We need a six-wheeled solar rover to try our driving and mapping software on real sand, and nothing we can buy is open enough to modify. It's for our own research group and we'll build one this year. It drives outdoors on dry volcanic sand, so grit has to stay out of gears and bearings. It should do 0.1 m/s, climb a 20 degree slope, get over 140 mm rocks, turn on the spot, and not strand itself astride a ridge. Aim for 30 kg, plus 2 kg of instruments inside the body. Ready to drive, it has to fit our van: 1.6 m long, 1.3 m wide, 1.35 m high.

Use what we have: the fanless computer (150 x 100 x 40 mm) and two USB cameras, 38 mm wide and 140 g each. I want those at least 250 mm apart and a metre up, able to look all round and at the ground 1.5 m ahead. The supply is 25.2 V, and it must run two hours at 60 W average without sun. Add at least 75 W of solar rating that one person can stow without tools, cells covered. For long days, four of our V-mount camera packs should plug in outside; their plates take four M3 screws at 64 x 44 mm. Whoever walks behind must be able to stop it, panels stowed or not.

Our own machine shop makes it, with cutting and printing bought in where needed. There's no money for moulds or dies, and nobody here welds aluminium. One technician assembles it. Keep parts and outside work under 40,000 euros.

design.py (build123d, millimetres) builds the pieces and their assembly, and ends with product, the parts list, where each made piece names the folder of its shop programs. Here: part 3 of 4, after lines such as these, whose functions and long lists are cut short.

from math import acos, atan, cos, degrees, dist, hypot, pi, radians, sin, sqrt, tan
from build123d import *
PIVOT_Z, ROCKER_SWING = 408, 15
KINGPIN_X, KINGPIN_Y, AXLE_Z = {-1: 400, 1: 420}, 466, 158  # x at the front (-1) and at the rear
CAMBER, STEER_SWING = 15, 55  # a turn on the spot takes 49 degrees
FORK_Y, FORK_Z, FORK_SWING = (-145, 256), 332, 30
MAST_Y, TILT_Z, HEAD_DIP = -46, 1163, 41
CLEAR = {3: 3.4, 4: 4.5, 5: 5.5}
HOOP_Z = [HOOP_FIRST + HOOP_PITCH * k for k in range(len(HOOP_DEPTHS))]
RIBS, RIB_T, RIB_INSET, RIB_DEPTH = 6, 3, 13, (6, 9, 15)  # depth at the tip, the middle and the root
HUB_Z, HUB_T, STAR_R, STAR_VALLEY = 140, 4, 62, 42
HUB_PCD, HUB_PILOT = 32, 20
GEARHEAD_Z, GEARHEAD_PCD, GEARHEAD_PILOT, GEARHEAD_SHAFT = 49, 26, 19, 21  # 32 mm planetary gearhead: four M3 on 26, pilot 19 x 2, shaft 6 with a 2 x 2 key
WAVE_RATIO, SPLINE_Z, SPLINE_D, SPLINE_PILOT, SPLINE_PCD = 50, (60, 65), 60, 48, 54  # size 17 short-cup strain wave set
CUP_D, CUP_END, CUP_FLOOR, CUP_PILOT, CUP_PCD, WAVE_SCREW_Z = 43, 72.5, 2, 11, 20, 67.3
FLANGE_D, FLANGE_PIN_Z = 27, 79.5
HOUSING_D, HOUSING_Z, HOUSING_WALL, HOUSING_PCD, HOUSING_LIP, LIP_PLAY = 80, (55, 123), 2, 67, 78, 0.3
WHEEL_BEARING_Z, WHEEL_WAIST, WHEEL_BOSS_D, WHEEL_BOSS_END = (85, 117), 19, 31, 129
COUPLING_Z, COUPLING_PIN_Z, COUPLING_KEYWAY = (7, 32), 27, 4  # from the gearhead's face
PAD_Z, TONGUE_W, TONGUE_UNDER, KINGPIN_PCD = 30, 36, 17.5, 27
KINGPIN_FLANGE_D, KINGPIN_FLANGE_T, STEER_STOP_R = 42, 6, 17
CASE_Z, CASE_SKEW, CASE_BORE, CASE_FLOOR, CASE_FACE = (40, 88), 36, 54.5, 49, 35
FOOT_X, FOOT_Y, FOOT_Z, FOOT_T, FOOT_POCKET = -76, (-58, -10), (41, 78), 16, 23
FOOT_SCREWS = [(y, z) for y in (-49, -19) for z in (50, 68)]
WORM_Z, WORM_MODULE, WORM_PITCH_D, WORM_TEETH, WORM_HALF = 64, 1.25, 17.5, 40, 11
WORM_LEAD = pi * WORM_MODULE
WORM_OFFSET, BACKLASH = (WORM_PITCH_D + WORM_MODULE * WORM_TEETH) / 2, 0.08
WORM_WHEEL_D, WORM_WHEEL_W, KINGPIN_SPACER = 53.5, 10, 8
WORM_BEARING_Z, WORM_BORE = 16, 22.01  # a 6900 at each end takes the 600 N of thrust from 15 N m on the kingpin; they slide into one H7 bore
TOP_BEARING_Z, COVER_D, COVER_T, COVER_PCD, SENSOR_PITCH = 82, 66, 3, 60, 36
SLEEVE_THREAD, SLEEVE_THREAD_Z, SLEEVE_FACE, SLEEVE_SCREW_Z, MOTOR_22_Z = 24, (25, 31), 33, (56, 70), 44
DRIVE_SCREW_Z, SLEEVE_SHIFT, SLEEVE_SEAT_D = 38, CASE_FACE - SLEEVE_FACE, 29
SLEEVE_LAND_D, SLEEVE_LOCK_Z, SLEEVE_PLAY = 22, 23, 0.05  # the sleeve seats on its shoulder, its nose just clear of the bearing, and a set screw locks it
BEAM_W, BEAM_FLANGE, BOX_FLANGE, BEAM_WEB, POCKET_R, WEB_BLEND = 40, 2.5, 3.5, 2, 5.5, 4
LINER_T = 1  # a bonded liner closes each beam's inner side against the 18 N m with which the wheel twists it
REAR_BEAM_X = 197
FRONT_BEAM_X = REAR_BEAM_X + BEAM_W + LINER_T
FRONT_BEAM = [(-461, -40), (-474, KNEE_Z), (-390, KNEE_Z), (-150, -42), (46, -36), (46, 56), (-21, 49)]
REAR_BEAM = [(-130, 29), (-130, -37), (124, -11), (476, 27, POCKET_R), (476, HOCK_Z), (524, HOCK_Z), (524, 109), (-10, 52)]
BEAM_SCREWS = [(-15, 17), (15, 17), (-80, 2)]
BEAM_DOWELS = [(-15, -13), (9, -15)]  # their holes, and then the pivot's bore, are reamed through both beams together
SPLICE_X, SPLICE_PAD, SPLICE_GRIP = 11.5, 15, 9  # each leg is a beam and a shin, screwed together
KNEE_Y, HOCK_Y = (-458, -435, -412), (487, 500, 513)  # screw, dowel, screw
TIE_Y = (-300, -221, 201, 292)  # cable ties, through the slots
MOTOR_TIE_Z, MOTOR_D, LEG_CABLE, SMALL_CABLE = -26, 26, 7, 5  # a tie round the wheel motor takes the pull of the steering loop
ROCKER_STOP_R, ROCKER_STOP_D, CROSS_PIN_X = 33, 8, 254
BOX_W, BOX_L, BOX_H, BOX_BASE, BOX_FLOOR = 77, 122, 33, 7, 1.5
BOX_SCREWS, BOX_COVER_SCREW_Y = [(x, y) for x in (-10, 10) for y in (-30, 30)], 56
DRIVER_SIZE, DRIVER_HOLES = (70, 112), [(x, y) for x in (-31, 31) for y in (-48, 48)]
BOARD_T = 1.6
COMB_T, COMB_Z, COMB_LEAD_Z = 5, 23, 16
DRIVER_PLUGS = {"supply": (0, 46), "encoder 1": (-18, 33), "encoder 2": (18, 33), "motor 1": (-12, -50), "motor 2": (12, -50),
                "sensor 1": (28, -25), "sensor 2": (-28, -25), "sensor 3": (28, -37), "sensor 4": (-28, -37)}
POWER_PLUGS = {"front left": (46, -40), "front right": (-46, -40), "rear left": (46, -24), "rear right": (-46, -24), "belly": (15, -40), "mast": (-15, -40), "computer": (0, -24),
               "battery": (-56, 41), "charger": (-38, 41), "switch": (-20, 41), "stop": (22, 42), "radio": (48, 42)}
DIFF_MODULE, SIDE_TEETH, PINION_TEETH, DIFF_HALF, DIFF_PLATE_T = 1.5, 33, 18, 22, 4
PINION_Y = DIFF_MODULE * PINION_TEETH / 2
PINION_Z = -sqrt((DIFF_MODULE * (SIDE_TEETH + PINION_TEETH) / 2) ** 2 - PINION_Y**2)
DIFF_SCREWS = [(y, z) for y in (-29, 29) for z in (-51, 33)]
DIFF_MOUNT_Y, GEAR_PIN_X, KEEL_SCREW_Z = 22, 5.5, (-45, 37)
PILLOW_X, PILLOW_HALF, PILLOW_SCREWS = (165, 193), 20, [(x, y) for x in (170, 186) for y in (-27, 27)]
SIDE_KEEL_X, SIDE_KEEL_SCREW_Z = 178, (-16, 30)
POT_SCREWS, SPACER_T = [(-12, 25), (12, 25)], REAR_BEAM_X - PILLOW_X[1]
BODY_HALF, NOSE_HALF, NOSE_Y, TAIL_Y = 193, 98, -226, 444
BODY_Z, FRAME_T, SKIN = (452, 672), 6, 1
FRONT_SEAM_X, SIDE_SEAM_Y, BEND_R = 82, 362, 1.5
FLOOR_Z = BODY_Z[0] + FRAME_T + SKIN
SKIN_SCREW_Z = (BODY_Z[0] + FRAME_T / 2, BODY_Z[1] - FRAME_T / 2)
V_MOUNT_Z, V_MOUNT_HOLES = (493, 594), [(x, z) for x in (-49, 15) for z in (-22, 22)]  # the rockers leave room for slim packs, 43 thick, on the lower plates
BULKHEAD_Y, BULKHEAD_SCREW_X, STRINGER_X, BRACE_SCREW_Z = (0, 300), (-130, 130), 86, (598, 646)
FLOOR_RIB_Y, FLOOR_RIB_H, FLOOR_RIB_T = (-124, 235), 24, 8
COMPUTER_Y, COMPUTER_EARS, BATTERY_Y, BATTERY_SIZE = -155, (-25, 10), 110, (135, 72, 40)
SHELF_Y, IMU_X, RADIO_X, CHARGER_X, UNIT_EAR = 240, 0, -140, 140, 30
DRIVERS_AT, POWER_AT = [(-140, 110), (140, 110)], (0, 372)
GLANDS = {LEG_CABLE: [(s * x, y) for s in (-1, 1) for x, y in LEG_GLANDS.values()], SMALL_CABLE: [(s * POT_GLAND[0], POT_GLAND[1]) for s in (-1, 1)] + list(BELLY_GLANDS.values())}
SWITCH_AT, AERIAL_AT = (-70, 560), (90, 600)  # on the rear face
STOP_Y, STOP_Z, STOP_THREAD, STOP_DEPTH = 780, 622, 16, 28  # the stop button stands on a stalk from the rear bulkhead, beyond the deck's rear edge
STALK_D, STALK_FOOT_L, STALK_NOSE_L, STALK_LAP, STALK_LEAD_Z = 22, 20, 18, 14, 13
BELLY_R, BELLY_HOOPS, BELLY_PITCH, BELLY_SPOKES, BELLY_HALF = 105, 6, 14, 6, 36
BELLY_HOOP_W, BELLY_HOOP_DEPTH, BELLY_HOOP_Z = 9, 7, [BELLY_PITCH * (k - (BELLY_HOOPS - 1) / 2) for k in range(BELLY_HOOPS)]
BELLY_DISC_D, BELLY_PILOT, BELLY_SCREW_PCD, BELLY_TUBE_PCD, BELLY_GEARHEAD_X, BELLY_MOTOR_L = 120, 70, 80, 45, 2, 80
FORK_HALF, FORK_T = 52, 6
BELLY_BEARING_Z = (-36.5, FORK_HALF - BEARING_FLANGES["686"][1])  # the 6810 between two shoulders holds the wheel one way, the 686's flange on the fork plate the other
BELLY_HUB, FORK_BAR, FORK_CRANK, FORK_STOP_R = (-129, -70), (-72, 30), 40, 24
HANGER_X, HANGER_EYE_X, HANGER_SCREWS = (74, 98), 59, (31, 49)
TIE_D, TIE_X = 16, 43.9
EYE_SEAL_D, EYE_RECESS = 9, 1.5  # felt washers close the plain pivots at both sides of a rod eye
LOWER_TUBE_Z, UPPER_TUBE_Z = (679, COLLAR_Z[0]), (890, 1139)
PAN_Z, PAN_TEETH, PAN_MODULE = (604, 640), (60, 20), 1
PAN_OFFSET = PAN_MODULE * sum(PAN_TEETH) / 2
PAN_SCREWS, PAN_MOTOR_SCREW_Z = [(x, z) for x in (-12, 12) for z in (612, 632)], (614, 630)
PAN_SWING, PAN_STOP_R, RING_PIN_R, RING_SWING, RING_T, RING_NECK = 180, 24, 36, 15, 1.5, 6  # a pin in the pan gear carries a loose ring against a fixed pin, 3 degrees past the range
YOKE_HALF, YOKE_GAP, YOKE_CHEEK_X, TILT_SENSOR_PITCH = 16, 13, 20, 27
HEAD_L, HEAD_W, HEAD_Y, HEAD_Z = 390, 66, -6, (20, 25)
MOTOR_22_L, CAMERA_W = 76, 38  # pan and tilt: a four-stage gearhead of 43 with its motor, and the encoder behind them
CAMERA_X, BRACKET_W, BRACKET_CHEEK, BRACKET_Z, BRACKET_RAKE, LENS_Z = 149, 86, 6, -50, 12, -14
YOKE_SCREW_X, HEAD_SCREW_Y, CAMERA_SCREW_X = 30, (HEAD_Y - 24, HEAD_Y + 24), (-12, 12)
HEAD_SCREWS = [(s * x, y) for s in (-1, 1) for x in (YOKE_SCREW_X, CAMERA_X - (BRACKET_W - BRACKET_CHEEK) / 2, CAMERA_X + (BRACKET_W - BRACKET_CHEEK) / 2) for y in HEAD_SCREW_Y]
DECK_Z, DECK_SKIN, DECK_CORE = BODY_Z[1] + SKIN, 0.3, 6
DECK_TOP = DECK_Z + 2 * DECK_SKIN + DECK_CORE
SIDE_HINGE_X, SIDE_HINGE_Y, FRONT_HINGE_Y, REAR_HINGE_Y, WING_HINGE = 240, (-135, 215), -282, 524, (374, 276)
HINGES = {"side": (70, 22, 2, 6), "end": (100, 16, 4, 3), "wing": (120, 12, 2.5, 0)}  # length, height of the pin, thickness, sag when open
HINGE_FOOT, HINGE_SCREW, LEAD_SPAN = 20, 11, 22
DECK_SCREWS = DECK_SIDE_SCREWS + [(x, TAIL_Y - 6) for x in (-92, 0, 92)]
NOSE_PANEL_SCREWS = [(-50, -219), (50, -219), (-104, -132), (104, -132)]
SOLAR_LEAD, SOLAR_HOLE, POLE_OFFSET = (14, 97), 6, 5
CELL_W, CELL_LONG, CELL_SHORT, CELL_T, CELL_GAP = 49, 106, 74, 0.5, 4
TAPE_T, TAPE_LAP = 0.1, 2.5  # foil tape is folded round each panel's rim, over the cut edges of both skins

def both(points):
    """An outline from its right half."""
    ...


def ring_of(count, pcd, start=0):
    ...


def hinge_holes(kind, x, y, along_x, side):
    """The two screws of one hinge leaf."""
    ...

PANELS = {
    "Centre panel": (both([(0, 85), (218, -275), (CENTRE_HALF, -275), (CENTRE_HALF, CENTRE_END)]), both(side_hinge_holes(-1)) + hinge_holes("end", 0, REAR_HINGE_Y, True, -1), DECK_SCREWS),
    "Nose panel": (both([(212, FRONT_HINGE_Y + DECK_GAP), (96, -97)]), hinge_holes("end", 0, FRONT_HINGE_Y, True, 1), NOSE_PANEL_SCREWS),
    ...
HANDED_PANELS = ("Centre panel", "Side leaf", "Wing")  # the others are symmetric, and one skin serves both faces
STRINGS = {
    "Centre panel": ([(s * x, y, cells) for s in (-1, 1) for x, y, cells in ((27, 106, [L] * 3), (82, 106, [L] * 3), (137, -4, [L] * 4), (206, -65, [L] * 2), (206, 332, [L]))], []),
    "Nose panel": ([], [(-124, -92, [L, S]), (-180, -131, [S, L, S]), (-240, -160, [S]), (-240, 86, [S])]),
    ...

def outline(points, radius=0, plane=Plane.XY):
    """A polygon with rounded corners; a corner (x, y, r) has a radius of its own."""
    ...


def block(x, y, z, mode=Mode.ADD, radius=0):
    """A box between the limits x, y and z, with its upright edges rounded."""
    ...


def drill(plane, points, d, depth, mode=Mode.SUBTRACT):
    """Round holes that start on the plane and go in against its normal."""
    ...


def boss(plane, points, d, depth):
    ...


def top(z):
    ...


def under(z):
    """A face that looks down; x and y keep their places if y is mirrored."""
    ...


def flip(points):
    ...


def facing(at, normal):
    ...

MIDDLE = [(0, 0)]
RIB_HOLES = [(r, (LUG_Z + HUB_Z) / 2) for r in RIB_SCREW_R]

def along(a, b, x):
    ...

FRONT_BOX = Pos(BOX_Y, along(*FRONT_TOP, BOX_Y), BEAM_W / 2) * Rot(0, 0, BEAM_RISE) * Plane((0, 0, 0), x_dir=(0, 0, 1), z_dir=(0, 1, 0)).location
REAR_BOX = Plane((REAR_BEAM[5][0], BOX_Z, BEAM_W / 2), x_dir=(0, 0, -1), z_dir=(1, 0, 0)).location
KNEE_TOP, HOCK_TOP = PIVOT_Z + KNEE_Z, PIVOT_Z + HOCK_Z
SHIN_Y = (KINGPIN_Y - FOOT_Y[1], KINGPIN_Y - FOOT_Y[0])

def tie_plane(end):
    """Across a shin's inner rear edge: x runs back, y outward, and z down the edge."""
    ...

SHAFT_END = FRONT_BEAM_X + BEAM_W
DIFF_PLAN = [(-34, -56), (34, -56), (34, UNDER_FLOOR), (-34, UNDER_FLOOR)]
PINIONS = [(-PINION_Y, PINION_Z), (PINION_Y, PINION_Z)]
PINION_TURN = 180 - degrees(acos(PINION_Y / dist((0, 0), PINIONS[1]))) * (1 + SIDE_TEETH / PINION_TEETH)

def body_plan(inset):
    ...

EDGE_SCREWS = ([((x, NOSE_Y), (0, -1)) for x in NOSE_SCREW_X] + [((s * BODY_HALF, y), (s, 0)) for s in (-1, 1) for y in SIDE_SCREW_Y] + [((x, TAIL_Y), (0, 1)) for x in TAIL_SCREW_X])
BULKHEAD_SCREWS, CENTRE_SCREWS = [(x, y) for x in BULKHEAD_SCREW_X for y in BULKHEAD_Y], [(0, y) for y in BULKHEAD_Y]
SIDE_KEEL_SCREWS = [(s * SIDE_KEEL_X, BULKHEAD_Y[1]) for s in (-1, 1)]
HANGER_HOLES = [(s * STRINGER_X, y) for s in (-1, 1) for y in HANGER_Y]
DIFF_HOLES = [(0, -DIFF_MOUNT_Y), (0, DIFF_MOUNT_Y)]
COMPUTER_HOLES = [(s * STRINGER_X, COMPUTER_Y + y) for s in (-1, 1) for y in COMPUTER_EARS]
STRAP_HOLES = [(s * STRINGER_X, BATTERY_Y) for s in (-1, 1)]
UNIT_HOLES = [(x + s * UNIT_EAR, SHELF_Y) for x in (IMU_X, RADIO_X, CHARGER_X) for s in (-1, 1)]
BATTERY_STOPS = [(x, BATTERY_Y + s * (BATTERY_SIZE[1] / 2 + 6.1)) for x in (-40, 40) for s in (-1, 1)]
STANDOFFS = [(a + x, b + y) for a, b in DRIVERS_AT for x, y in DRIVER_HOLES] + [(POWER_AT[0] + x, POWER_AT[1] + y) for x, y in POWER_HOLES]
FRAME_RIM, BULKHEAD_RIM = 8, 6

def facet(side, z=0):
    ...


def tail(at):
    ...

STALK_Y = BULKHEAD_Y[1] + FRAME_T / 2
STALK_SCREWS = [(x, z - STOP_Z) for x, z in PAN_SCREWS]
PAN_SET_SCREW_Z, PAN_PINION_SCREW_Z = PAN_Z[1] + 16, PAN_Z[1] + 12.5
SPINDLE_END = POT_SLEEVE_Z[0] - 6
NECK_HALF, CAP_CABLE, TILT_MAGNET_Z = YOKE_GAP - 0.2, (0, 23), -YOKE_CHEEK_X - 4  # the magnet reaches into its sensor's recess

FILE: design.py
def make_hinge_leaf(kind, moving):
    """The pin runs along x; the fixed leaf lies toward -y. The leaves butt when open, and meet a lug when folded."""
    length, height, t, sag = HINGES[kind]
    back, way = height * tan(radians(sag / 2)), 1 if moving else -1
    y = sorted((way * back, way * (back + t)))
    knuckles = [(-length / 2, -length / 4 - 0.2), (length / 4 + 0.2, length / 2)] if moving else [(-length / 4, length / 4)]
    with BuildPart() as leaf:
        block((-length / 2, length / 2), sorted((way * back, way * HINGE_FOOT)), (0, 2))
        block((-length / 2, length / 2), y, (0, height - 4.5))
        for x in knuckles:
            block(x, y, (0, height))
            boss(Plane.YZ.offset(x[1]), [(0, height)], 8, x[1] - x[0])
        if moving:
            drill(Plane.YZ.offset(length / 2), [(0, height)], 3.1, length)
        else:
            boss(Plane.YZ.offset(length / 2), [(0, height)], 3, length)
            block((-8, 8), (y[0] - 2, y[0]), (height - 7, height + 6.5))
        if kind == "side":
            block((8 - length / 2, length / 2 - 8), (-8, 8), (5, height - 9), Mode.SUBTRACT)
        else:  # rivets
            for x in (-14, 14):
                boss(facing((x, way * (back + t + 1.5), height - 8 + 2 * (kind == "wing")), (0, way, 0)), MIDDLE, 6 - 2 * (kind == "wing"), 2)
        if kind == "wing":  # spare holes in the upright
            drill(Plane.XZ.offset(t), [(x, 5) for x in (-52, -34, 34, 52)], 3, 2 * t)
        drill(top(2), hinge_holes(kind, 0, 0, True, way), CLEAR[3], 2)
    return leaf.part


def make_edge_tape(name):
    """Its laps are trimmed at the hinges' feet, at the modules, and where a fixed panel lies on the lid."""
    points, tapped, through = PANELS[name]
    thick = DECK_TOP - DECK_Z
    with BuildSketch() as bare:
        add(offset(outline(points), -TAPE_LAP, kind=Kind.INTERSECTION, mode=Mode.PRIVATE))
        for a, b in zip(tapped[::2], tapped[1::2]):
            with Locations((Vector(a) + Vector(b)) / 2):
                Rectangle(*[abs(p - q) + HINGE_FOOT + 2 for p, q in zip(a, b)])
        for along_x, strings in enumerate(STRINGS[name]):
            for line, start, lengths in strings:
                length = sum(lengths) + CELL_GAP * (len(lengths) - 1)
                with Locations((line, start + length / 2)[:: -1 if along_x else 1]):
                    Rectangle(CELL_W + 1, length + 1, rotation=90 * along_x)
    with BuildPart() as tape:
        extrude(offset(outline(points, plane=top(-TAPE_T)), TAPE_T, kind=Kind.INTERSECTION, mode=Mode.PRIVATE), thick + 2 * TAPE_T, dir=UP)
        extrude(outline(points), thick, mode=Mode.SUBTRACT)
        for z in (-TAPE_T, thick):
            extrude(Pos(0, 0, z) * bare.sketch, TAPE_T, dir=UP, mode=Mode.SUBTRACT)
        if through:
            extrude(outline(body_plan(-1)), -TAPE_T, mode=Mode.SUBTRACT)
    return tape.part


def make_cell(length):
    with BuildPart() as cell:
        block((-CELL_W / 2, CELL_W / 2), (0, length), (0, CELL_T))
    return cell.part


def make_unit(size, ears=()):
    """A cased unit with ears for M3 screws."""
    with BuildPart() as unit:
        block((-size[0] / 2, size[0] / 2), (-size[1] / 2, size[1] / 2), (0, size[2]), radius=3)
        for x, y in ears:
            block(sorted((0, x + (5 if x > 0 else -5))), (y - 6, y + 6), (0, 2))
            drill(top(2), [(x, y)], CLEAR[3], 2)
    return unit.part


def make_camera():
    with BuildPart() as camera:
        block((-CAMERA_W / 2, CAMERA_W / 2), (-25, 12), (BRACKET_Z + 3, 8), radius=2)
        for d, y0, y1 in ((30, -55, -25), (34, -48, -38), (46, -65, -55)):  # C-mount lens with its hood
            boss(Plane.XZ.offset(-y0), [(0, LENS_Z)], d, y1 - y0)
        for d, depth in ((38, 3), (16, 6)):  # hood and front element
            drill(Plane.XZ.offset(65), [(0, LENS_Z)], d, depth)
        drill(under(BRACKET_Z + 3), [(x, 0) for x in CAMERA_SCREW_X], 3, 7)
    return camera.part

# ================================================================ Places, bodies, joins and the order of assembly
places, bodies, buses = {}, {"body": []}, {}
joins, joints, couples, followers, loops, stops, drives, cables = [], [], [], [], [], [], [], []
UP, DOWN = (0, 0, 1), (0, 0, -1)
OVER = Rot(180, 0, 0)
ALONG_X = Plane.YZ.location  # a piece's x, y, z along the rover's y, z, x
RADIAL = Rot(-90, 0, 0)  # a screw whose head looks along +y


def point(frame, x=0, y=0, z=0):
    return [round(v, 3) for v in (frame * Pos(x, y, z)).position]


def way(frame, direction=UP):
    return [round(v, 6) for v in (frame * Pos(*direction)).position - frame.position]


def copy(piece, place, body):
    places.setdefault(piece, []).append(place)
    name = f"{piece}-{len(places[piece])}"
    bodies.setdefault(body, []).append(name)
    return name


class Group:
    """What is put together on the bench, step by step."""

    def __init__(self, name, body):
        self.name, self.body, self.steps = name, body, []

    def step(self, names, frame, direction=UP, travel=60, **words):
        self.steps.append({"put": names, **({"from": way(frame, direction), "travel": travel, **words} if self.steps else {})})

    def put(self, piece, place, direction=UP, travel=60, body=None, **words):
        name = copy(piece, place, body or self.body)
        self.step([name], place, direction, travel, **words)
        return name

    def many(self, piece, frame, points, travel=30, body=None):
        names = [copy(piece, frame * Pos(x, y), body or self.body) for x, y in points]
        self.step(names, frame, UP, travel)
        return names

    def pair(self, pieces, place, on, direction=UP, travel=60):
        names = [copy(piece, place, body) for piece, body in zip(pieces, on)]
        self.step(names, place, direction, travel)
        return names

    def bearing(self, size, place, on, direction=UP, travel=60):
        """Returns the outer and the inner ring; on names their bodies."""
        return self.pair((f"Bearing {size} outer ring", f"Bearing {size} inner ring"), place, on, direction, travel)

    def tread(self, strips, wheel, body):
        """Winds a strip of pile on each hoop of the wheel; strips are (piece, place)."""
        names = [copy(piece, place, body) for piece, place in strips]
        self.steps.append({"put": names, "in_place": "wound"})
        join("glue", *[(name, wheel) for name in names])
        return names

    def tie(self, piece, place, round_copy):
        name = copy(piece, place, self.body)
        self.steps.append({"put": [name], "in_place": "tied"})
        join("tie", (name, round_copy))

    def take(self, group, frame, direction=UP, travel=100, **words):
        self.steps.append({"group": group.name, "steps": group.steps})
        self.steps.append({"put": ["@" + group.name], **({"from": way(frame, direction), "travel": travel, **words} if len(self.steps) > 1 else {})})


def join(kind, *pairs):
    joins.extend([a, b, kind] for a, b in pairs)


def hinge(name, on, moves, frame, axis=UP, **words):
    joints.append({"name": name, "type": "hinge", "on": on, "moves": moves, "at": point(frame), "axis": way(frame, axis), **words})


def drive(joint, motor, rated, peak, speed):
    drives.append({"joint": joint, "by": motor, "rated": rated, "peak": peak, "speed": speed})


def sleeved_motor(group, frame, piece, shaft_body, bodies_of_motor, lock_turn=0):
    """A 22 mm gearmotor in its sleeve, coupled to the shaft on the frame's z axis."""
    group.put("Motor sleeve", frame, body=bodies_of_motor[0])
    group.many("Set screw M3x6, thread lock", frame * Rot(0, 0, lock_turn) * Pos(0, SLEEVE_LAND_D / 2 + 6) * RADIAL, [(0, -SLEEVE_LOCK_Z)], body=bodies_of_motor[0])
    motor = group.pair((piece, piece + " output"), frame * Pos(0, 0, MOTOR_22_Z) * Rot(0, 180, 0), bodies_of_motor, DOWN, 70)
    group.many("Set screw M3x3, thread lock", frame * Pos(0, 14) * RADIAL, [(0, -z) for z in SLEEVE_SCREW_Z], body=bodies_of_motor[0])
    group.many("Set screw M3x3, thread lock", frame * Pos(0, 4.5) * RADIAL, [(0, -DRIVE_SCREW_Z)], body=shaft_body)
    group.many("Set screw M4x4, thread lock", frame * Pos(0, 14) * RADIAL, [(0, -DRIVE_SCREW_Z)], body=bodies_of_motor[0])
    return motor


def pinned_hub(group, piece, frame, pin_z, shaft, body):
    """Slides a hub on the shaft and pins it."""
    hub = group.put(piece, frame, DOWN, body=body)
    pin = group.put("Dowel 4x20", frame * Pos(0, -10, pin_z) * RADIAL, travel=70, body=body)
    join("press", (pin, hub), (pin, shaft))


def corner_frame(side, end):
    return Pos(side * KINGPIN_X[end], end * KINGPIN_Y, AXLE_Z) * Rot(0, 0, 90 - 90 * side)


def axle_frame(side, end):
    return corner_frame(side, end) * Rot(0, 90 + CAMBER, 0) * Rot(0, 0, 90)


def worm_frame(side, end):
    """z runs toward the steering motor, y up."""
    hand = -side * end
    return corner_frame(side, end) * Rot(0, 0, -hand * CASE_SKEW) * Plane((0, -hand * WORM_OFFSET, WORM_Z), x_dir=(0, -1, 0), z_dir=(-1, 0, 0)).location


SIDES, ENDS = {1: "left", -1: "right"}, {-1: "front", 1: "rear"}


def corner_unit(side, end):
    """Drive, kingpin and steering gear of one corner."""
    name, hand = f"{ENDS[end]} {SIDES[side]}", -side * end
    rocker, knuckle, wheel, rotor, worm = f"{SIDES[side]} rocker", f"{name} knuckle", f"{name} wheel", f"{name} rotor", f"{name} worm"
    corner, axle, shaft = corner_frame(side, end), axle_frame(side, end), worm_frame(side, end)

    hub = Group(f"{name} hub", knuckle)
    housing = hub.put("Drive housing", axle)
    rings = [hub.bearing("6901", axle * Pos(0, 0, z), (knuckle, wheel), direction) for z, direction in zip(WHEEL_BEARING_Z, (DOWN, UP))]
    seal = hub.put("Shaft seal", axle * Pos(0, 0, WHEEL_BOSS_END - 5))
    spindle = hub.put("Wheel axle", axle, travel=80, body=wheel)
    pinned_hub(hub, "Output flange", axle, FLANGE_PIN_Z, spindle, wheel)
    for turn_by in (0, 180):
        hub.put("Blanking plug", axle * Rot(0, 0, turn_by) * Pos(0, HOUSING_D / 2, FLANGE_PIN_Z) * RADIAL, travel=20)
    cup = hub.put("Flexspline", axle, DOWN, body=wheel)
    hub.many("Cap screw M3x8, thread lock", axle * Pos(0, 0, CUP_END - CUP_FLOOR) * OVER, ring_of(6, CUP_PCD), body=wheel)
    join("press", (seal, housing), *[(outer, housing) for outer, _ in rings], *[(inner, spindle) for _, inner in rings])

    unit = Group(f"{name} corner", knuckle)
    unit.put("Knuckle", axle)
    motor = unit.pair(("Wheel gearmotor", "Wheel gearmotor output"), axle * Pos(0, 0, GEARHEAD_Z), (knuckle, rotor), DOWN, 110)
    unit.many("Cap screw M3x10, thread lock", axle * Pos(0, 0, HOUSING_Z[0]), ring_of(4, GEARHEAD_PCD, 45))
    generator = unit.put("Wave generator", axle, body=rotor)
    unit.many("Set screw M3x3, thread lock", axle * Pos(0, 6) * RADIAL, [(0, -WAVE_SCREW_Z)], body=rotor)
    unit.put("Circular spline", axle)
    unit.many("Cap screw M3x12", axle * Pos(0, 0, SPLINE_Z[1]), ring_of(6, SPLINE_PCD))
    unit.take(hub, axle)
    unit.many("Cap screw M3x12", axle * Pos(0, 0, GEARHEAD_Z) * OVER, ring_of(4, HOUSING_PCD, 45))
    keyed = corner * Rot(0, 0, 90 * hand)
    kingpin = unit.put("Kingpin", keyed)
    stop_pin = unit.put("Dowel 4x14", keyed * Pos(STEER_STOP_R, 0, PAD_Z))
    unit.many("Cap screw M3x12, thread lock", corner * Pos(0, 0, PAD_Z + KINGPIN_FLANGE_T), ring_of(4, KINGPIN_PCD, 45))
    # Case, worm and cover each get their bearing on the bench, over an anvil; on the kingpin a sleeve then presses the inner rings alone
    cased, geared, covered = Group(f"{name} case", rocker), Group(f"{name} worm shaft", worm), Group(f"{name} cover", rocker)
    case = cased.put("Steering case " + ("A" if hand > 0 else "B"), corner)
    lower = cased.bearing("6901", corner * Pos(0, 0, CASE_FLOOR - 6), (rocker, knuckle))
    unit.take(cased, corner, travel=80)
    unit.bearing("6900", shaft * Pos(0, 0, -WORM_BEARING_Z - 6), (rocker, worm), travel=70)
    unit.put("Kingpin spacer", corner * Pos(0, 0, CASE_FLOOR))
    key = copy("Key", keyed, knuckle)
    unit.steps.append({"put": [key], "path": [way(keyed, (6, 0, 0)), way(keyed, (0, 0, 50))]})
    worm_wheel = unit.put("Worm wheel", keyed)
    unit.put("Kingpin spacer", corner * Pos(0, 0, TOP_BEARING_Z - KINGPIN_SPACER))
    screw = geared.put("Worm", shaft * Rot(0, 0, 90 + 90 * hand))
    near = geared.bearing("6900", shaft * Pos(0, 0, WORM_BEARING_Z), (rocker, worm))
    unit.take(geared, shaft, travel=70, lead=WORM_LEAD, at=point(shaft))
    skewed = corner * Rot(0, 0, -hand * CASE_SKEW)
    cover = covered.put("Steering cover", skewed)
    upper = covered.bearing("6901", corner * Pos(0, 0, TOP_BEARING_Z), (rocker, knuckle), DOWN)
    unit.take(covered, corner, travel=60)
    unit.many("Button screw M3x8, thread lock", skewed * Pos(0, 0, CASE_Z[1] + COVER_T), ring_of(4, COVER_PCD, 45), body=rocker)
    unit.put("Kingpin nut, thread lock", corner * Pos(0, 0, TOP_BEARING_Z + 6))
    magnet = unit.put("Sensor magnet", corner * Pos(0, 0, TOP_BEARING_Z + 10))
    unit.put("Steering sensor", skewed * Pos(0, 0, CASE_Z[1] + COVER_T), body=rocker)
    unit.many("Button screw M3x8, thread lock", skewed * Pos(0, 0, CASE_Z[1] + COVER_T + 2), ring_of(2, SENSOR_PITCH), body=rocker)
    steering = sleeved_motor(unit, shaft * Pos(0, 0, SLEEVE_SHIFT), "Steering gearmotor", worm, (rocker, worm))
    unit.tie("Motor tie", axle * Pos(0, 0, MOTOR_TIE_Z), motor[0])
    join("press", (lower[0], case), (lower[1], kingpin), (upper[0], cover), (upper[1], kingpin), (near[1], screw), (key, kingpin), (stop_pin, kingpin))
    join("glue", (magnet, kingpin))

    hinge(f"{name} steering", rocker, knuckle, corner * Pos(0, 0, WORM_Z), range=[-STEER_SWING, STEER_SWING])
    hinge(f"{name} worm", rocker, worm, shaft)
    hinge(f"{name} wheel", knuckle, wheel, axle * Pos(0, 0, sum(WHEEL_BEARING_Z) / 2), (0, 0, side))
    couples.append({"follows": f"{name} worm", "drive": f"{name} steering", "ratio": hand * WORM_TEETH, "between": [screw, worm_wheel]})
    hinge(rotor, knuckle, rotor, axle * Pos(0, 0, GEARHEAD_Z), (0, 0, side))
    couples.append({"follows": rotor, "drive": wheel, "ratio": -WAVE_RATIO, "between": [generator, cup], "unit": True})
    stops.extend({"joint": f"{name} steering", "at": at, "between": [stop_pin, case]} for at in (-STEER_SWING, STEER_SWING))
    drive(f"{name} steering", steering, 4, 6, 20)
    drive(f"{name} wheel", motor, 12, 18, 55)  # 26 mN m at 8300 rpm, through 18:1 at 75% and 50:1 at 70%
    return unit


def corner_wheel(side, end):
    name, axle = f"{ENDS[end]} {SIDES[side]} wheel", axle_frame(side, end)
    wheel = Group(name + " cage", name)
    wheel.put("Star hub", axle)
    ribs = []
    for k in range(RIBS):
        place = axle * Rot(0, 0, 360 / RIBS * k) * Rot(90, 0, 0) * Pos(0, 0, -RIB_T / 2)
        ribs.append(wheel.put("Wheel rib", place, (1, 0, 0), 40))
        wheel.many("Cap screw M3x8, thread lock", place * Pos(0, 0, RIB_T), RIB_HOLES, 14)
    cage = wheel.put("Hoop cage", axle, travel=170)
    join("glue", *[(cage, rib) for rib in ribs])
    return wheel, [cage, *wheel.tread([(f"Pile strip {k + 1}", axle * Pos(0, 0, z)) for k, z in enumerate(HOOP_Z)], cage, name)]


def driver_box(group, side, end):
    frame = box_frame(side, end)
    base = group.put("Box base", frame)
    group.many("Button screw M3x5, thread lock", frame * Pos(0, 0, BOX_FLOOR), BOX_SCREWS)
    group.put("Driver board", frame * Pos(0, 0, BOX_BASE))
    group.many("Button screw M3x6, thread lock", frame * Pos(0, 0, BOX_BASE + BOARD_T), DRIVER_HOLES)
    comb = frame * Pos(0, -end * (BOX_L - COMB_T) / 2) * Rot(90, 0, 0) * Pos(0, 0, -COMB_T / 2)
    join("glue", (group.put("Cable comb", comb, (0, 1, 0)), base))
    group.put("Box cover", frame)
    for wall in (-1, 1):
        group.many("Button screw M3x6, thread lock", frame * Pos(wall * (BOX_W / 2 + SKIN), 0, BOX_BASE / 2) * Rot(0, wall * 90, 0), [(0, -BOX_COVER_SCREW_Y), (0, BOX_COVER_SCREW_Y)])


def beam_frame(side, x):
    return Pos(side * x, 0, PIVOT_Z) * ALONG_X


def under_beam(side, y):
    """On a beam's lower inner edge: x runs outward, and z up, square to the flange."""
    x, edge = (FRONT_BEAM_X, FRONT_BEAM[2:4]) if y < 0 else (REAR_BEAM_X, REAR_BEAM[2:4])
    return Pos(side * (x - LINER_T), y, PIVOT_Z + along(*edge, y)) * Rot(degrees(atan(along(*edge, 1) - along(*edge, 0))), 0, 90 - 90 * side)


def shin_tie_frame(side, end):
    plane = tie_plane(end)
    origin, back, outward = (Vector(side * v.X, v.Y, v.Z) for v in (plane.origin, plane.x_dir, plane.y_dir))
    return Plane(origin, x_dir=back, z_dir=back.cross(outward)).location


def box_frame(side, end):
    x, box = (FRONT_BEAM_X, FRONT_BOX) if end < 0 else (REAR_BEAM_X, REAR_BOX)
    return beam_frame(side, x + BEAM_W * (side < 0)) * box


def rocker_unit(side):
    name = SIDES[side]
    rocker = Group(f"{name} rocker frame", f"{name} rocker")
    front, rear = beam_frame(side, FRONT_BEAM_X), beam_frame(side, REAR_BEAM_X)
    inward = Rot(0, 90 + 90 * side, 0)
    lined = lambda end, frame: rocker.put(f"{end} liner", frame * Pos(0, 0, -LINER_T * (side > 0)), (0, 0, -side))
    front_beam = rocker.put(f"Front beam {name}", front)
    join("glue", (lined("Front", front), front_beam))
    dowels = rocker.many("Dowel 6x20", front * Pos(0, 0, side * 10) * inward, [(-side * y, z) for y, z in BEAM_DOWELS])
    rear_beam = rocker.put(f"Rear beam {name}", rear, (0, 0, -side))
    join("press", *[(dowel, beam) for dowel in dowels for beam in (front_beam, rear_beam)])
    join("glue", (lined("Rear", rear), rear_beam))
    rocker.many("Cap screw M5x40", rear * Pos(0, 0, side * 9) * inward, [(-side * y, z) for y, z in BEAM_SCREWS], 50)
    pin = rocker.put("Dowel 8x24", rear * Pos(0, ROCKER_STOP_R, side * 14) * inward)
    join("press", (pin, rear_beam))
    turned = Location() if side > 0 else Pos(0, sum(SHIN_Y)) * Rot(0, 0, 180)
    shins = {}
    for end, beam, shin, place, x, ys, z in ((-1, front_beam, f"Front shin {name}", Location(), FRONT_BEAM_X, KNEE_Y, KNEE_TOP), (1, rear_beam, "Rear shin", turned, REAR_BEAM_X, HOCK_Y, HOCK_TOP)):
        splice = Pos(side * (x + SPLICE_X), 0, z)
        join("press", (rocker.put("Dowel 6x16", splice * Pos(0, ys[1], -6), DOWN), beam))
        shins[end] = rocker.put(shin, place, DOWN)
        rocker.many("Cap screw M5x20", splice * Pos(0, 0, -SPLICE_GRIP) * OVER, [(0, -y) for y in ys[::2]], 150)
    for y in TIE_Y:
        rocker.tie("Front cable tie" if y < 0 else "Rear cable tie", under_beam(side, y) * Rot(90, 0, 0), front_beam if y < 0 else rear_beam)
    for end in ENDS:
        driver_box(rocker, side, end)
        corner = corner_frame(side, end)
        rocker.take(corner_unit(side, end), corner, (1, 0, 0), 160)
        rocker.many("Cap screw M4x18", corner * Plane((FOOT_X - 10, 0, 0), x_dir=(0, -1, 0), z_dir=(-1, 0, 0)).location, [(side * end * y, z) for y, z in FOOT_SCREWS], 45)
        rocker.tie(f"{ENDS[end].title()} shin tie", shin_tie_frame(side, end), shins[end])
    return rocker, front_beam, pin


def axle_unit():
    """The differential with both rocker shafts and their pillow blocks."""
    middle = Pos(0, 0, PIVOT_Z) * ALONG_X
    unit, shafts, gears, pillows, plates = Group("rocker axle", "body"), {}, {}, {}, {}
    halves = {side: middle * Rot(0, 90 - 90 * side, 0) for side in SIDES}
    groups = {}
    for side, frame in halves.items():
        rocker = f"{SIDES[side]} rocker"
        half = groups[side] = Group(f"{SIDES[side]} half axle", "body")
        shafts[side] = half.put("Rocker shaft", frame, body=rocker)
        plates[side] = half.put("Differential plate", frame, DOWN)
        outer, inner = half.bearing("6804", frame * Pos(0, 0, DIFF_HALF), ("body", rocker), DOWN)
        gears[side] = half.put("Side gear", frame * Rot(0, 0, 90 - 90 * side), DOWN, body=rocker)
        pin = half.put("Dowel 4x30", frame * Pos(0, -15, GEAR_PIN_X) * RADIAL, body=rocker)
        join("press", (outer, plates[side]), (inner, shafts[side]), (pin, gears[side]))
    unit.take(groups[-1], middle)
    pins = unit.many("Dowel 8x50", middle * Pos(0, 0, -25), PINIONS)
    pinions = {side: unit.put("Differential pinion", halves[side] * Pos(PINION_Y, PINION_Z) * Rot(0, 0, PINION_TURN + (side > 0) * 180 / PINION_TEETH), (0, 0, side), body=f"{SIDES[side]} pinion") for side in (-1, 1)}
    unit.put("Differential case", middle)
    unit.put("Keel", middle * Pos(0, 0, -FRAME_T / 2), (1, 0, 0))
    unit.many("Cap screw M3x16", middle * Plane.YZ.offset(DIFF_PLAN[1][0] + 10).location, [(z, 0) for z in KEEL_SCREW_Z], 25)
    unit.take(groups[1], middle)
    join("press", *[(pin, plate) for pin in pins for plate in plates.values()])
    for side, frame in halves.items():
        rocker = f"{SIDES[side]} rocker"
        unit.many("Cap screw M3x10, thread lock", frame * Pos(0, 0, DIFF_HALF + DIFF_PLATE_T), DIFF_SCREWS)
        _, rotor = unit.pair(("Rocker potentiometer", "Rocker potentiometer rotor"), frame * Pos(0, 0, PILLOW_X[0]), ("body", rocker), travel=130)
        pillows[side] = unit.put("Pillow block", frame, travel=130)
        unit.many("Button screw M3x6, thread lock", frame * Pos(0, 0, PILLOW_X[0] - 2) * OVER, flip(POT_SCREWS))
        outer, inner = unit.bearing("6804", frame * Pos(0, 0, PILLOW_X[1] - 7), ("body", rocker), travel=100)
        keel = middle * Pos(0, 0, side * SIDE_KEEL_X)
        unit.put("Side keel", keel * Pos(0, 0, -FRAME_T / 2), (1, 0, 0))
        unit.many("Cap screw M3x16", keel * Plane.YZ.offset(PILLOW_HALF + 10).location, [(z, 0) for z in SIDE_KEEL_SCREW_Z], 25)
        join("press", (outer, pillows[side]), (inner, shafts[side]), (rotor, shafts[side]))
        hinge(f"{SIDES[side]} rocker", "body", rocker, middle * Pos(0, 0, side * PILLOW_X[1]), range=[-ROCKER_SWING, ROCKER_SWING], holds_by="load")
        hinge(f"{SIDES[side]} pinion", "body", f"{SIDES[side]} pinion", middle * Pos(side * PINION_Y, PINION_Z))
    couples.extend([
        {"follows": "left pinion", "drive": "left rocker", "ratio": -SIDE_TEETH / PINION_TEETH, "between": [pinions[1], gears[1]]},
        {"follows": "right pinion", "drive": "left pinion", "ratio": -1, "between": [pinions[-1], pinions[1]]},
        {"follows": "right rocker", "drive": "right pinion", "ratio": -PINION_TEETH / SIDE_TEETH, "between": [gears[-1], pinions[-1]]},
    ])
    return unit, pillows


def fork_frame(end):
    """x runs back from the pivot toward the rover's middle, y up, z along the axle."""
    return Pos(0, FORK_Y[end > 0], FORK_Z) * Rot(0, 0, 90 + 90 * end) * ALONG_X


def belly_unit(end):
    name = ENDS[end]
    fork, wheel, frame = f"{name} fork", f"{name} belly wheel", fork_frame(end)
    hub = frame * Pos(*BELLY_HUB)
    unit = Group(f"{name} belly unit", fork)
    tube = unit.put("Motor tube", hub)
    motor = unit.pair(("Belly gearmotor", "Belly gearmotor output"), hub * Pos(0, 0, BELLY_GEARHEAD_X), (fork, wheel), DOWN, 100)
    unit.many("Cap screw M3x8, thread lock", hub * Pos(0, 0, BELLY_GEARHEAD_X + 4), ring_of(4, GEARHEAD_PCD, 45))
    carried = Group(f"{name} belly bearing", wheel)
    carrier = carried.put("Bearing disc", hub)
    large = carried.bearing("6810", hub * Pos(0, 0, BELLY_BEARING_Z[0]), (wheel, fork), DOWN)
    unit.take(carried, hub)
    rim = unit.put("Belly wheel", hub, travel=110, body=wheel)
    unit.tread([("Belly pile strip", hub * Pos(0, 0, z)) for z in BELLY_HOOP_Z], rim, wheel)
    unit.many("Tapping screw", hub * Pos(0, 0, -BELLY_HALF - 2) * OVER, ring_of(3, BELLY_SCREW_PCD), body=wheel)
    driven = Group(f"{name} belly hub", wheel)
    disc = driven.put("Drive disc", hub)
    pinned_hub(driven, "Drive coupling", hub * Pos(0, 0, BELLY_GEARHEAD_X), COUPLING_PIN_Z, disc, wheel)
    unit.take(driven, hub)
    unit.many("Tapping screw", hub * Pos(0, 0, BELLY_HALF + 2), ring_of(3, BELLY_SCREW_PCD), body=wheel)
    plates = {-1: unit.put("Fork plate motor side", frame * Pos(0, 0, -FORK_HALF - FORK_T), DOWN)}
    unit.many("Cap screw M3x12", hub * Pos(0, 0, -FORK_HALF - FORK_T) * OVER, flip(ring_of(3, BELLY_TUBE_PCD, 90)))
    unit.put("Fork bar", frame * Pos(*FORK_BAR), (0, 1, 0))
    cheek = Group(f"{name} fork cheek", fork)
    plates[1] = cheek.put("Fork plate", frame * Pos(0, 0, FORK_HALF))
    small = cheek.bearing("686", hub * Pos(0, 0, BELLY_BEARING_Z[1]), (fork, wheel), DOWN)
    unit.take(cheek, frame)
    pivot = unit.put("Fork axle", frame, travel=160, body="body")
    join("press", (large[0], carrier), (large[1], tube), (small[0], plates[1]), (small[1], disc))
    for side in (1, -1):
        outward = frame * Rot(90 - 90 * side, 0, 0)
        unit.many("Button screw M4x16", outward * Pos(0, 0, FORK_HALF + FORK_T), [(FORK_BAR[0], side * FORK_BAR[1])])
        outer, inner = unit.bearing("6900", outward * Pos(0, 0, FORK_HALF), (fork, "body"))
        join("press", (outer, plates[side]), (inner, pivot))
    for side in (1, -1):  # the hangers go on last: both bearings are pressed while an anvil reaches the axle's other end
        outward = frame * Rot(90 - 90 * side, 0, 0)
        arm = Group(f"{name} hanger {side}", "body")
        hanger = arm.put("Hanger " + ("A" if side > 0 else "B"), frame)
        pin = arm.put("Dowel 6x20", outward * Pos(0, side * FORK_STOP_R, HANGER_EYE_X + 11) * OVER)
        unit.take(arm, outward, travel=40)
        join("press", (pin, hanger))
        if side > 0 and end < 0:  # all four plates have this stop, and the tie rods take it to the rear fork
            stops.extend({"joint": "front fork", "at": at, "between": [plates[side], pin]} for at in (-FORK_SWING, FORK_SWING))
    hinge(fork, "body", fork, Pos(frame.position), (1, 0, 0), range=[-FORK_SWING, FORK_SWING], holds_by="load")
    hinge(wheel, fork, wheel, Pos(hub.position), (1, 0, 0))
    drive(wheel, motor, 3, 4.5, 90)
    return unit


def tie_rod(rover, side):
    name = f"{SIDES[side]} tie rod"
    ends = [Pos(side * TIE_X, y, FORK_Z + FORK_CRANK) for y in FORK_Y]
    rod_group = Group(name + " unit", name)
    tube = rod_group.put("Tie tube", ends[0] * RADIAL)
    eyes = [rod_group.put("Rod eye", at * Rot(turn_by, 0, 0), DOWN) for at, turn_by in zip(ends, (-90, 90))]
    join("glue", *[(eye, tube) for eye in eyes])
    for at, eye in zip(ends, eyes):
        join("glue", *[(rod_group.put("Eye seal", at * Rot(0, turn_by, 0) * Pos(0, 0, TIE_D / 2 - EYE_RECESS)), eye) for turn_by in (-90, 90)])
    rover.steps.append({"group": rod_group.name, "steps": rod_group.steps})
    rover.steps.append({"put": ["@" + rod_group.name], "path": [[0, 0, 12], [0, 900, 0]]})
    for y, end in zip(FORK_Y, ENDS):
        screw = copy("Shoulder screw", Pos(side * FORK_HALF, y, FORK_Z + FORK_CRANK) * Rot(0, -side * 90, 0), f"{ENDS[end]} fork")
        rover.steps.append({"put": [screw], "path": [[-side * 28, 0, 0], [0, -end * 40, 0], [0, 0, -300]]})
        nut = copy("Crank nut", Pos(side * (FORK_HALF + FORK_T), y, FORK_Z + FORK_CRANK) * Rot(0, side * 90, 0), f"{ENDS[end]} fork")
        rover.steps.append({"put": [nut], "path": [[side * 6, 0, 0], [0, end * 60, 0], [0, 0, -60], [side * 200, 0, 0]]})
    hinge(name, "front fork", name, ends[0], (1, 0, 0))
    loops.append({"between": [name, "rear fork"], "at": point(ends[1]), "axis": [1, 0, 0]})


MAST = Pos(0, MAST_Y, 0)
HEAD = MAST * Pos(0, 0, TILT_Z) * Rot(HEAD_DIP, 0, 0)
TILT = MAST * Pos(0, 0, TILT_Z) * Plane.YZ.location * Rot(0, 0, -90)  # z along the tilt axis, y to the rear
STALK, STOP = (Pos(0, y, STOP_Z) * RADIAL for y in (STALK_Y, STOP_Y))
PAN_PINION = MAST * Pos(PAN_OFFSET, 0) * Rot(0, 0, 180 / PAN_TEETH[1])


def pan_unit():
    unit = Group("pan drive", "body")
    bracket = unit.put("Pan bracket", MAST)
    rings = [unit.bearing("6804", MAST * Pos(0, 0, PAN_Z[0]), ("body", "mast"), DOWN)]
    unit.put("Pan spacer", MAST, body="mast")
    rings.append(unit.bearing("6804", MAST * Pos(0, 0, PAN_Z[1] - 7), ("body", "mast")))
    motor = unit.pair(("Pan gearmotor", "Pan gearmotor output"), PAN_PINION * Pos(0, 0, PAN_Z[1]), ("body", "pan pinion"), DOWN, 70)
    unit.many("Set screw M3x4, thread lock", MAST * Plane.YZ.offset(PAN_OFFSET + 15).location, [(0, z) for z in PAN_MOTOR_SCREW_Z])
    pinion = unit.put("Pan pinion", PAN_PINION, body="pan pinion")
    unit.many("Set screw M3x4, thread lock", PAN_PINION * Pos(0, 5.5) * RADIAL, [(0, -PAN_PINION_SCREW_Z)], body="pan pinion")
    sleeve = unit.put("Pan sleeve", MAST, DOWN, body="mast")
    _, rotor = unit.pair(("Pan angle sensor", "Pan angle sensor rotor"), MAST * Pos(0, 0, PAN_Z[0]), ("body", "mast"), DOWN)
    unit.many("Button screw M3x6, thread lock", MAST * Pos(0, 0, PAN_Z[0] - 2) * OVER, flip(POT_SCREWS))
    pin = unit.put("Dowel 4x10", MAST * Pos(0, RING_PIN_R, PAN_Z[1] - 7))
    stop_ring = unit.put("Stop ring", MAST * Pos(0, 0, PAN_Z[1]), body="stop ring")
    geared = Group("pan gear", "mast")
    wheel = geared.put("Pan gear", MAST)
    finger = geared.put("Dowel 4x10", MAST * Pos(0, -PAN_STOP_R, PAN_Z[1] + 0.3), DOWN)
    unit.take(geared, MAST, travel=40)
    join("press", (pin, bracket), (rotor, sleeve), (finger, wheel), *[(outer, bracket) for outer, _ in rings])
    followers.append({"joint": "stop ring", "between": [stop_ring, finger], "pushed": True})
    hinge("stop ring", "body", "stop ring", MAST * Pos(0, 0, PAN_Z[1]), range=[-RING_SWING, RING_SWING])
    stops.extend({"joint": "stop ring", "at": at, "between": [stop_ring, pin]} for at in (-RING_SWING, RING_SWING))
    drive("pan", motor, 1, 1.5, 30)
    return unit, pinion, wheel


def mast_unit(pinion, wheel):
    mast = Group("mast", "mast")
    stack = [mast.put(piece, MAST) for piece in ("Mast foot", "Lower mast tube", "Mast collar", "Upper mast tube", "Mast cap")]
    mast.put("Cable bush", MAST * Pos(*CAP_CABLE, UPPER_TUBE_Z[1]))
    join("glue", *zip(stack, stack[1:]))
    mast.body = "head"
    cradle = Group("yoke", "head")
    yoke = cradle.put("Tilt yoke", HEAD)
    far = cradle.bearing("688", TILT * Pos(0, 0, -YOKE_GAP - 5), ("head", "mast"), travel=70)
    mast.take(cradle, MAST, travel=60)
    pin = mast.put("Tilt pin", TILT, travel=80, body="mast")
    near = mast.bearing("6800", TILT * Pos(0, 0, YOKE_CHEEK_X - 5), ("head", "mast"))
    join("press", (far[0], yoke), (far[1], pin), (near[0], yoke), (near[1], pin))
    motor = sleeved_motor(mast, TILT, "Tilt gearmotor", "mast", ("head", "mast"), HEAD_DIP)
    mast.many("Set screw M4x4, thread lock", TILT * Pos(0, 8) * RADIAL, MIDDLE, body="mast")
    join("glue", (mast.put("Sensor magnet", TILT * Pos(0, 0, TILT_MAGNET_Z), DOWN, body="mast"), pin))
    cheek = HEAD * Plane((-YOKE_CHEEK_X, 0, 0), x_dir=(0, 1, 0), z_dir=(-1, 0, 0)).location
    mast.put("Tilt sensor", cheek)
    mast.many("Button screw M3x8, thread lock", cheek * Pos(0, 0, 2), ring_of(2, TILT_SENSOR_PITCH))
    head = Group("camera head", "head")
    head.put("Head plate", HEAD)
    for side in SIDES:
        frame = HEAD * Pos(side * CAMERA_X, 0)
        head.put("Camera bracket motor side" if side > 0 else "Camera bracket", frame, DOWN)
        head.put("Camera", frame, (0, -1, 0), 80)
        head.many("Button screw M3x8, thread lock", frame * Pos(0, 0, BRACKET_Z) * OVER, [(x, 0) for x in CAMERA_SCREW_X])
    head.many("Countersunk screw M3x10", HEAD * Pos(0, 0, HEAD_Z[1]), [p for p in HEAD_SCREWS if abs(p[0]) > YOKE_SCREW_X])
    mast.steps += [{"group": head.name, "steps": head.steps}, {"put": ["@" + head.name], "path": [[30, 0, 0], way(HEAD, (0, 0, 100))]}]
    mast.many("Countersunk screw M3x10", HEAD * Pos(0, 0, HEAD_Z[1]), [p for p in HEAD_SCREWS if abs(p[0]) == YOKE_SCREW_X])
    hinge("pan", "body", "mast", MAST * Pos(0, 0, PAN_Z[1]), range=[-PAN_SWING, PAN_SWING])
    hinge("pan pinion", "body", "pan pinion", PAN_PINION * Pos(0, 0, PAN_Z[1]))
    hinge("tilt", "mast", "head", TILT, range=[-30 - HEAD_DIP, 5])
    couples.append({"follows": "pan pinion", "drive": "pan", "ratio": -PAN_TEETH[0] / PAN_TEETH[1], "between": [pinion, wheel]})
    drive("tilt", motor, 0.8, 1.2, 30)
    return mast


def poles(frame, at, z=CELL_T + 0.2):
    """The plus and the minus point at a place (x, y) of the deck."""
    return [point(frame, at[0] + shift, at[1] + shift, z) for shift in (POLE_OFFSET, -POLE_OFFSET)]


def ribbon(body, frame, start, end):
    """A plus and a minus ribbon, each in its own film, laid square to the modules."""
    corner = [(start[0], end[1])] * all(abs(a - b) > 2 * POLE_OFFSET for a, b in zip(start, end))
    for run in zip(*[poles(frame, at) for at in (start, *corner, end)]):
        cable(0.4, (body, *run), finish="tin")


def ribbons(body, frame, strings):
    """Puts the modules in parallel: ribbons run along each string, and from there to the nearest pads that are wired already."""
    while strings:
        _, start, end, pads = min((round(dist(a, b)), a, b, pads) for pads in strings for a in pads for b in buses[body])
        ribbon(body, frame, start, end)
        ribbon(body, frame, pads[0], pads[-1])
        buses[body] += pads
        strings.remove(pads)


def panel(name, frame, body, side=1):
    """A bonded panel with its modules; frame lies in its top face. A right-hand panel is the left one turned over."""
    group, thick, (_, tapped, through) = Group(f"{body} {name}".lower(), body), 2 * DECK_SKIN + DECK_CORE, PANELS[name]
    flat = frame * Pos(0, 0, -thick) if side > 0 else frame * Rot(0, 180, 0)
    layer = flat * Pos(0, 0, DECK_SKIN)
    skins = [group.put(f"{name} skin" + " B" * (name in HANDED_PANELS), layer * Rot(0, 180, 0))]
    filling = [group.put(f"{name} core", layer), *group.many("Hinge insert", layer, tapped)]
    if through:
        group.many("Deck bush", layer, through)
    skins.append(group.put(f"{name} skin", layer * Pos(0, 0, DECK_CORE)))
    if name == "Centre panel":
        group.put("Deck grommet", flat * Pos(*SOLAR_LEAD))
    cells, pads = [], []
    for along_x, strings in enumerate(STRINGS[name]):
        for line, start, lengths in sorted(strings):
            pads.append([])
            for length in lengths:
                place = Pos(start, line) * Rot(0, 0, -90) if along_x else Pos(side * line, start)
                cells.append(copy("Solar cell " + ("long" if length == CELL_LONG else "short"), frame * place, body))
                pads[-1] += [point(place, 0, y)[:2] for y in (2 + POLE_OFFSET, length - 2 - POLE_OFFSET)]
                start += length + CELL_GAP
    ribbons(body, frame, pads)
    group.step(cells, frame, travel=20)
    tape = copy(f"{name} edge tape", flat, body)
    group.steps.append({"put": [tape], "in_place": "wound"})
    join("glue", *[(inner, skin) for inner in (*filling, tape) for skin in skins], *[(cell, skins[side > 0]) for cell in cells])
    return group

def leaf(rover, name, body, kind, parent, hinges, side=1, **words):
    """Hangs a panel on its hinges. parent is a body and the frame of its top face; hinges are (x, y, turn). Returns the new panel's frame."""
    on, base = parent
    _, height, _, sag = HINGES[kind]
    spots = [base * Pos(x, y) * Rot(0, 0, turn_by) for x, y, turn_by in hinges]
    pin = spots[0] * Pos(0, 0, height)
    droop = pin * Rot(-sag, 0, 0) * pin.inverse()
    link = base.inverse() * spots[0] * Pos(side * (HINGES[kind][0] / 2 + 2 * POLE_OFFSET), 0)  # the modules' two leads cross the hinge in loops
    root, lead = (point(link, 0, y)[:2] for y in (-LEAD_SPAN, LEAD_SPAN))
    ribbon(on, base, root, min(buses[on], key=lambda pad: dist(pad, root)))
    for a, b, c, d in zip(poles(base, root), poles(base, root, height + 2), poles(droop * base, lead, height + 2), poles(droop * base, lead)):
        cable(1.5, (on, a, b), (body, c, d), finish="white plastic")
    buses[body] = [lead]
    group, pairs = panel(name, droop * base, body, side), []
    for spot in spots:
        pairs.append([copy(f"{kind.title()} hinge fixed leaf", spot, on), copy(f"{kind.title()} hinge moving leaf", droop * spot, body)])
        group.step(pairs[-1], droop * spot)
        group.many("Button screw M3x8, thread lock", droop * spot * Pos(0, 0, 2), hinge_holes(kind, 0, 0, True, 1))
    rover.take(group, base)
    for spot in spots:
        rover.many("Button screw M3x8, thread lock", spot * Pos(0, 0, 2), hinge_holes(kind, 0, 0, True, -1), body=on)
    # Swung by hand. A leaf's weight keeps it on either stop; a wing, which hangs under its folded leaf with 0.6 N m, is held by its hinge's friction
    friction = {"holds_by": pairs[0]} if kind == "wing" else {}
    hinge(body, on, body, pin, (1, 0, 0), range=[0, 180 + sag], **friction, **words)
    stops.extend({"joint": body, "at": at, "between": pairs[0]} for at in (0, 180 + sag))
    return droop * base


def assemble():
    """Places every copy; returns the order of assembly and the treads of the four corner wheels."""
    rover, level = Group("rover", "body"), Location()
    floor, lid = Pos(0, 0, FLOOR_Z), Pos(0, 0, BODY_Z[1])
    rover.put("Floor frame", Pos(0, 0, BODY_Z[0]))
    tray = Group("tray", "body")
    sheet = tray.put("Floor", floor * Pos(0, 0, -SKIN))
    join("press", *[(name, sheet) for name in tray.many("Standoff", floor * Pos(0, 0, -SKIN), STANDOFFS)])
    join("glue", *[(name, sheet) for name in tray.many("Battery stop", floor, BATTERY_STOPS)])
    for d, holes in GLANDS.items():
        tray.many(f"Cable gland {d}", floor * Pos(0, 0, -SKIN) * OVER, flip(holes))
        tray.many("Gland nut", floor, holes)
    rover.take(tray, level)
    for y in BULKHEAD_Y:
        rover.put("Bulkhead", Plane.XZ.offset(-y - FRAME_T / 2).location, (0, 1, 0))
    rover.many("Cap screw M3x16", Pos(0, 0, BODY_Z[0]) * OVER, flip(BULKHEAD_SCREWS))
    rover.many("Countersunk screw M3x16", Pos(0, 0, BODY_Z[0]) * OVER, flip(CENTRE_SCREWS[:1]))

    axle, pillows = axle_unit()
    rover.take(axle, level, DOWN)
    rover.many("Cap screw M4x14", floor, DIFF_HOLES)
    rover.many("Cap screw M3x20", Pos(0, 0, BODY_Z[0] - 8) * OVER, flip(CENTRE_SCREWS[1:] + SIDE_KEEL_SCREWS))
    rover.many("Cap screw M4x10", Pos(0, 0, BODY_Z[0] - 5) * OVER, both(PILLOW_SCREWS))
    for end in ENDS:
        rover.take(belly_unit(end), level, DOWN)
    for side in SIDES:
        rib = copy("Floor rib", floor * Pos(side * STRINGER_X - FLOOR_RIB_T / 2, 0) * ALONG_X, "body")
        rover.steps.append({"put": [rib], "path": [[0, 0, BULKHEAD_RIM + 1], [0, -400, 0]]})
    rover.many("Cap screw M4x40", floor * Pos(0, 0, FLOOR_RIB_H), HANGER_HOLES, 45)
    for side in SIDES:
        tie_rod(rover, side)

    rover.put("Computer", floor * Pos(0, COMPUTER_Y))
    battery = rover.put("Battery", floor * Pos(0, BATTERY_Y))
    join("glue", (rover.put("Battery pad", floor * Pos(0, BATTERY_Y, BATTERY_SIZE[2])), battery))
    rover.put("Battery strap", floor * Pos(0, BATTERY_Y))
    for piece, x in (("Inertial unit", IMU_X), ("Radio modem", RADIO_X), ("Solar charger", CHARGER_X)):
        rover.put(piece, floor * Pos(x, SHELF_Y))
    rover.many("Button screw M3x8, thread lock", floor * Pos(0, 0, 2), COMPUTER_HOLES + UNIT_HOLES)
    rover.many("Button screw M3x8, thread lock", floor * Pos(0, 0, FLOOR_RIB_H + SKIN), STRAP_HOLES)
    for piece, at in zip(("Mast driver board", "Belly driver board"), DRIVERS_AT):
        rover.put(piece, floor * Pos(*at, 7), travel=30)
    rover.put("Power board", floor * Pos(*POWER_AT, 7))
    rover.many("Button screw M3x6, thread lock", floor * Pos(0, 0, 7 + BOARD_T), STANDOFFS)
    rover.put("Mast brace", Pos(-FRAME_T / 2, 0) * ALONG_X, (0, 1, 0))
    rover.many("Cap screw M3x12", Plane.XZ.offset(FRAME_T / 2 - BULKHEAD_Y[0]).location, [(0, z) for z in BRACE_SCREW_Z])
    rover.many("Cap screw M3x12", Plane.ZX.offset(FRAME_T / 2 + BULKHEAD_Y[1]).location, [(BRACE_SCREW_Z[1], 0)])
    stalk = Group("stalk", "body")
    foot, tube, nose = (stalk.put(piece, place) for piece, place in (("Stalk foot", STALK), ("Stalk tube", STALK * Pos(0, 0, STALK_FOOT_L)), ("Stalk nose", STOP)))
    join("glue", (foot, tube), (nose, tube))
    rover.take(stalk, STALK)
    rover.many("Cap screw M4x12", STALK * Pos(0, 0, -FRAME_T) * OVER, STALK_SCREWS)
    pan, *pan_parts = pan_unit()
    rover.take(pan, level, (0, -1, 0))
    rover.many("Cap screw M4x14", Plane.ZX.offset(FRAME_T / 2).location, [(z, x) for x, z in PAN_SCREWS])
    rover.put("Top frame", lid * Pos(0, 0, -FRAME_T))
    rover.many("Countersunk screw M3x12", lid, BULKHEAD_SCREWS)
    roof = rover.put("Lid", lid)
    join("glue", (rover.put("Mast seal", MAST * Pos(0, 0, DECK_Z)), roof))

    deck = Pos(0, 0, DECK_TOP)
    buses["body"] = [list(SOLAR_LEAD)]
    for name, holes in (("Centre panel", DECK_SCREWS), ("Nose panel", NOSE_PANEL_SCREWS)):
        rover.take(panel(name, deck, "body"), level)
        rover.many("Button screw M3x14", deck, holes)
    rover.take(mast_unit(*pan_parts), level, travel=120)
    rover.put("Ring nut, thread lock", MAST * Pos(0, 0, SPINDLE_END), DOWN, 20, "mast")
    rover.many("Set screw M4x6, thread lock", MAST * Rot(0, 0, 180) * Pos(0, 15) * RADIAL, [(0, -PAN_SET_SCREW_Z)], body="mast")

    for side in SIDES:
        shell = Group(f"{SIDES[side]} shell", "body")
        skin = shell.put(f"Side shell {SIDES[side]}", level)
        for z in V_MOUNT_Z:
            frame = facet(side, z).location
            join("press", *[(nut, skin) for nut in shell.many("Clinch nut", frame * Pos(0, 0, -SKIN) * OVER, V_MOUNT_HOLES)])
            shell.put("V-mount plate", frame)
            shell.many("Button screw M3x12", frame * Pos(0, 0, 8), V_MOUNT_HOLES)
        rover.take(shell, level, (side, 0, 0))
    rover.put("Front plate", Plane.XZ.offset(-NOSE_Y).location)
    cover = Group("rear cover", "body")
    cover.put("Rear cover", level)
    for piece, at in (("Main switch", SWITCH_AT), ("Aerial", AERIAL_AT)):
        cover.put(piece, tail(at).location)
        cover.put(piece + " nut", tail(at).location * Pos(0, 0, -SKIN) * OVER)
    rover.take(cover, level, (0, 1, 0), STOP_Y - SIDE_SEAM_Y + 10)
    rover.put("Stop button", STOP)
    for (x, y), (nx, ny) in EDGE_SCREWS:
        names = [copy("Button screw M3x8, thread lock", facing((x, y - SKIN * (y == NOSE_Y), z), (nx, ny, 0)).location, "body") for z in SKIN_SCREW_Z]
        rover.step(names, level, (nx, ny, 0), 20)

    treads = []
    for side in SIDES:
        name = f"{SIDES[side]} rocker"
        rocker, beam, stop_pin = rocker_unit(side)
        rover.put("Shaft spacer", Pos(side * PILLOW_X[1], 0, PIVOT_Z) * Rot(0, side * 90, 0), travel=100, body=name)
        rover.take(rocker, level, (side, 0, 0), 120)
        rover.put("Ring nut, thread lock", Pos(side * (SHAFT_END - 6), 0, PIVOT_Z) * Rot(0, side * 90, 0), body=name)
        join("press", (rover.put("Dowel 6x50", Pos(side * CROSS_PIN_X, 0, PIVOT_Z - 33), DOWN, 80, name), beam))
        stops.extend({"joint": name, "at": at, "between": [stop_pin, pillows[side]]} for at in (-ROCKER_SWING, ROCKER_SWING))
        for end in ENDS:
            wheel, tread = corner_wheel(side, end)
            rover.take(wheel, axle_frame(side, end), travel=180)
            rover.many("Button screw M4x10, thread lock", axle_frame(side, end) * Pos(0, 0, HUB_Z + HUB_T), ring_of(4, HUB_PCD), body=wheel.body)
            treads.append([wheel.body, *tread])

    leaf(rover, "Front leaf", "front leaf", "end", ("body", deck), [(0, FRONT_HINGE_Y, 180)])
    leaf(rover, "Rear leaf", "rear leaf", "end", ("body", deck), [(0, REAR_HINGE_Y, 0)])
    for side, name in SIDES.items():
        frame = leaf(rover, "Side leaf", f"{name} leaf", "side", ("body", deck), [(side * SIDE_HINGE_X, y, -90 * side) for y in SIDE_HINGE_Y], side, after={f"{name} wing": 180})
        leaf(rover, "Wing", f"{name} wing", "wing", (f"{name} leaf", frame), [(side * WING_HINGE[0], WING_HINGE[1], 0)], side)
    return rover.steps, treads


def cable(d, *runs, finish="black rubber"):
    """runs are (body, corner, corner, ...); each corner is rounded at 3.5 d where there is room."""
    on, corners = zip(*[(body, Vector(*p)) for body, *points in runs for p in points])
    legs = [b - a for a, b in zip(corners, corners[1:])]
    wanted = [0] + [3.5 * d * tan(radians(a.get_angle(b)) / 2) for a, b in zip(legs, legs[1:])] + [0]
    room = [min(1, (leg.length - 1) / max(a + b, 1)) for leg, a, b in zip(legs, wanted, wanted[1:])]
    cuts = [w * min(a, b) for w, a, b in zip(wanted, [1] + room, room + [1])]
    spot = lambda k, leg, way: [on[k], [round(v, 2) for v in corners[k] + leg.normalized() * way * cuts[k]], [round(v, 3) for v in leg.normalized()]]
    cables.append({"d": d, "finish": finish, "through": [p for k, leg in enumerate(legs) for p in (spot(k, leg, 1), spot(k + 1, leg, -1))]})


def arch(start, z, *spots):
    """Straight up from start, level at z over the spots, and on to the last of them if that has a height."""
    level = [(*p[:2], z) for p in (start, *spots)]
    return [start, *level, *spots[-1:] * (len(spots[-1]) > 2)]


def power_plug(name):
    return point(Pos(*POWER_AT, FLOOR_Z + 7), *POWER_PLUGS[name], BOARD_T + 4)


def tray_plug(side, name):
    return point(Pos(*DRIVERS_AT[side > 0], FLOOR_Z + 7), *DRIVER_PLUGS[name], BOARD_T + 4)
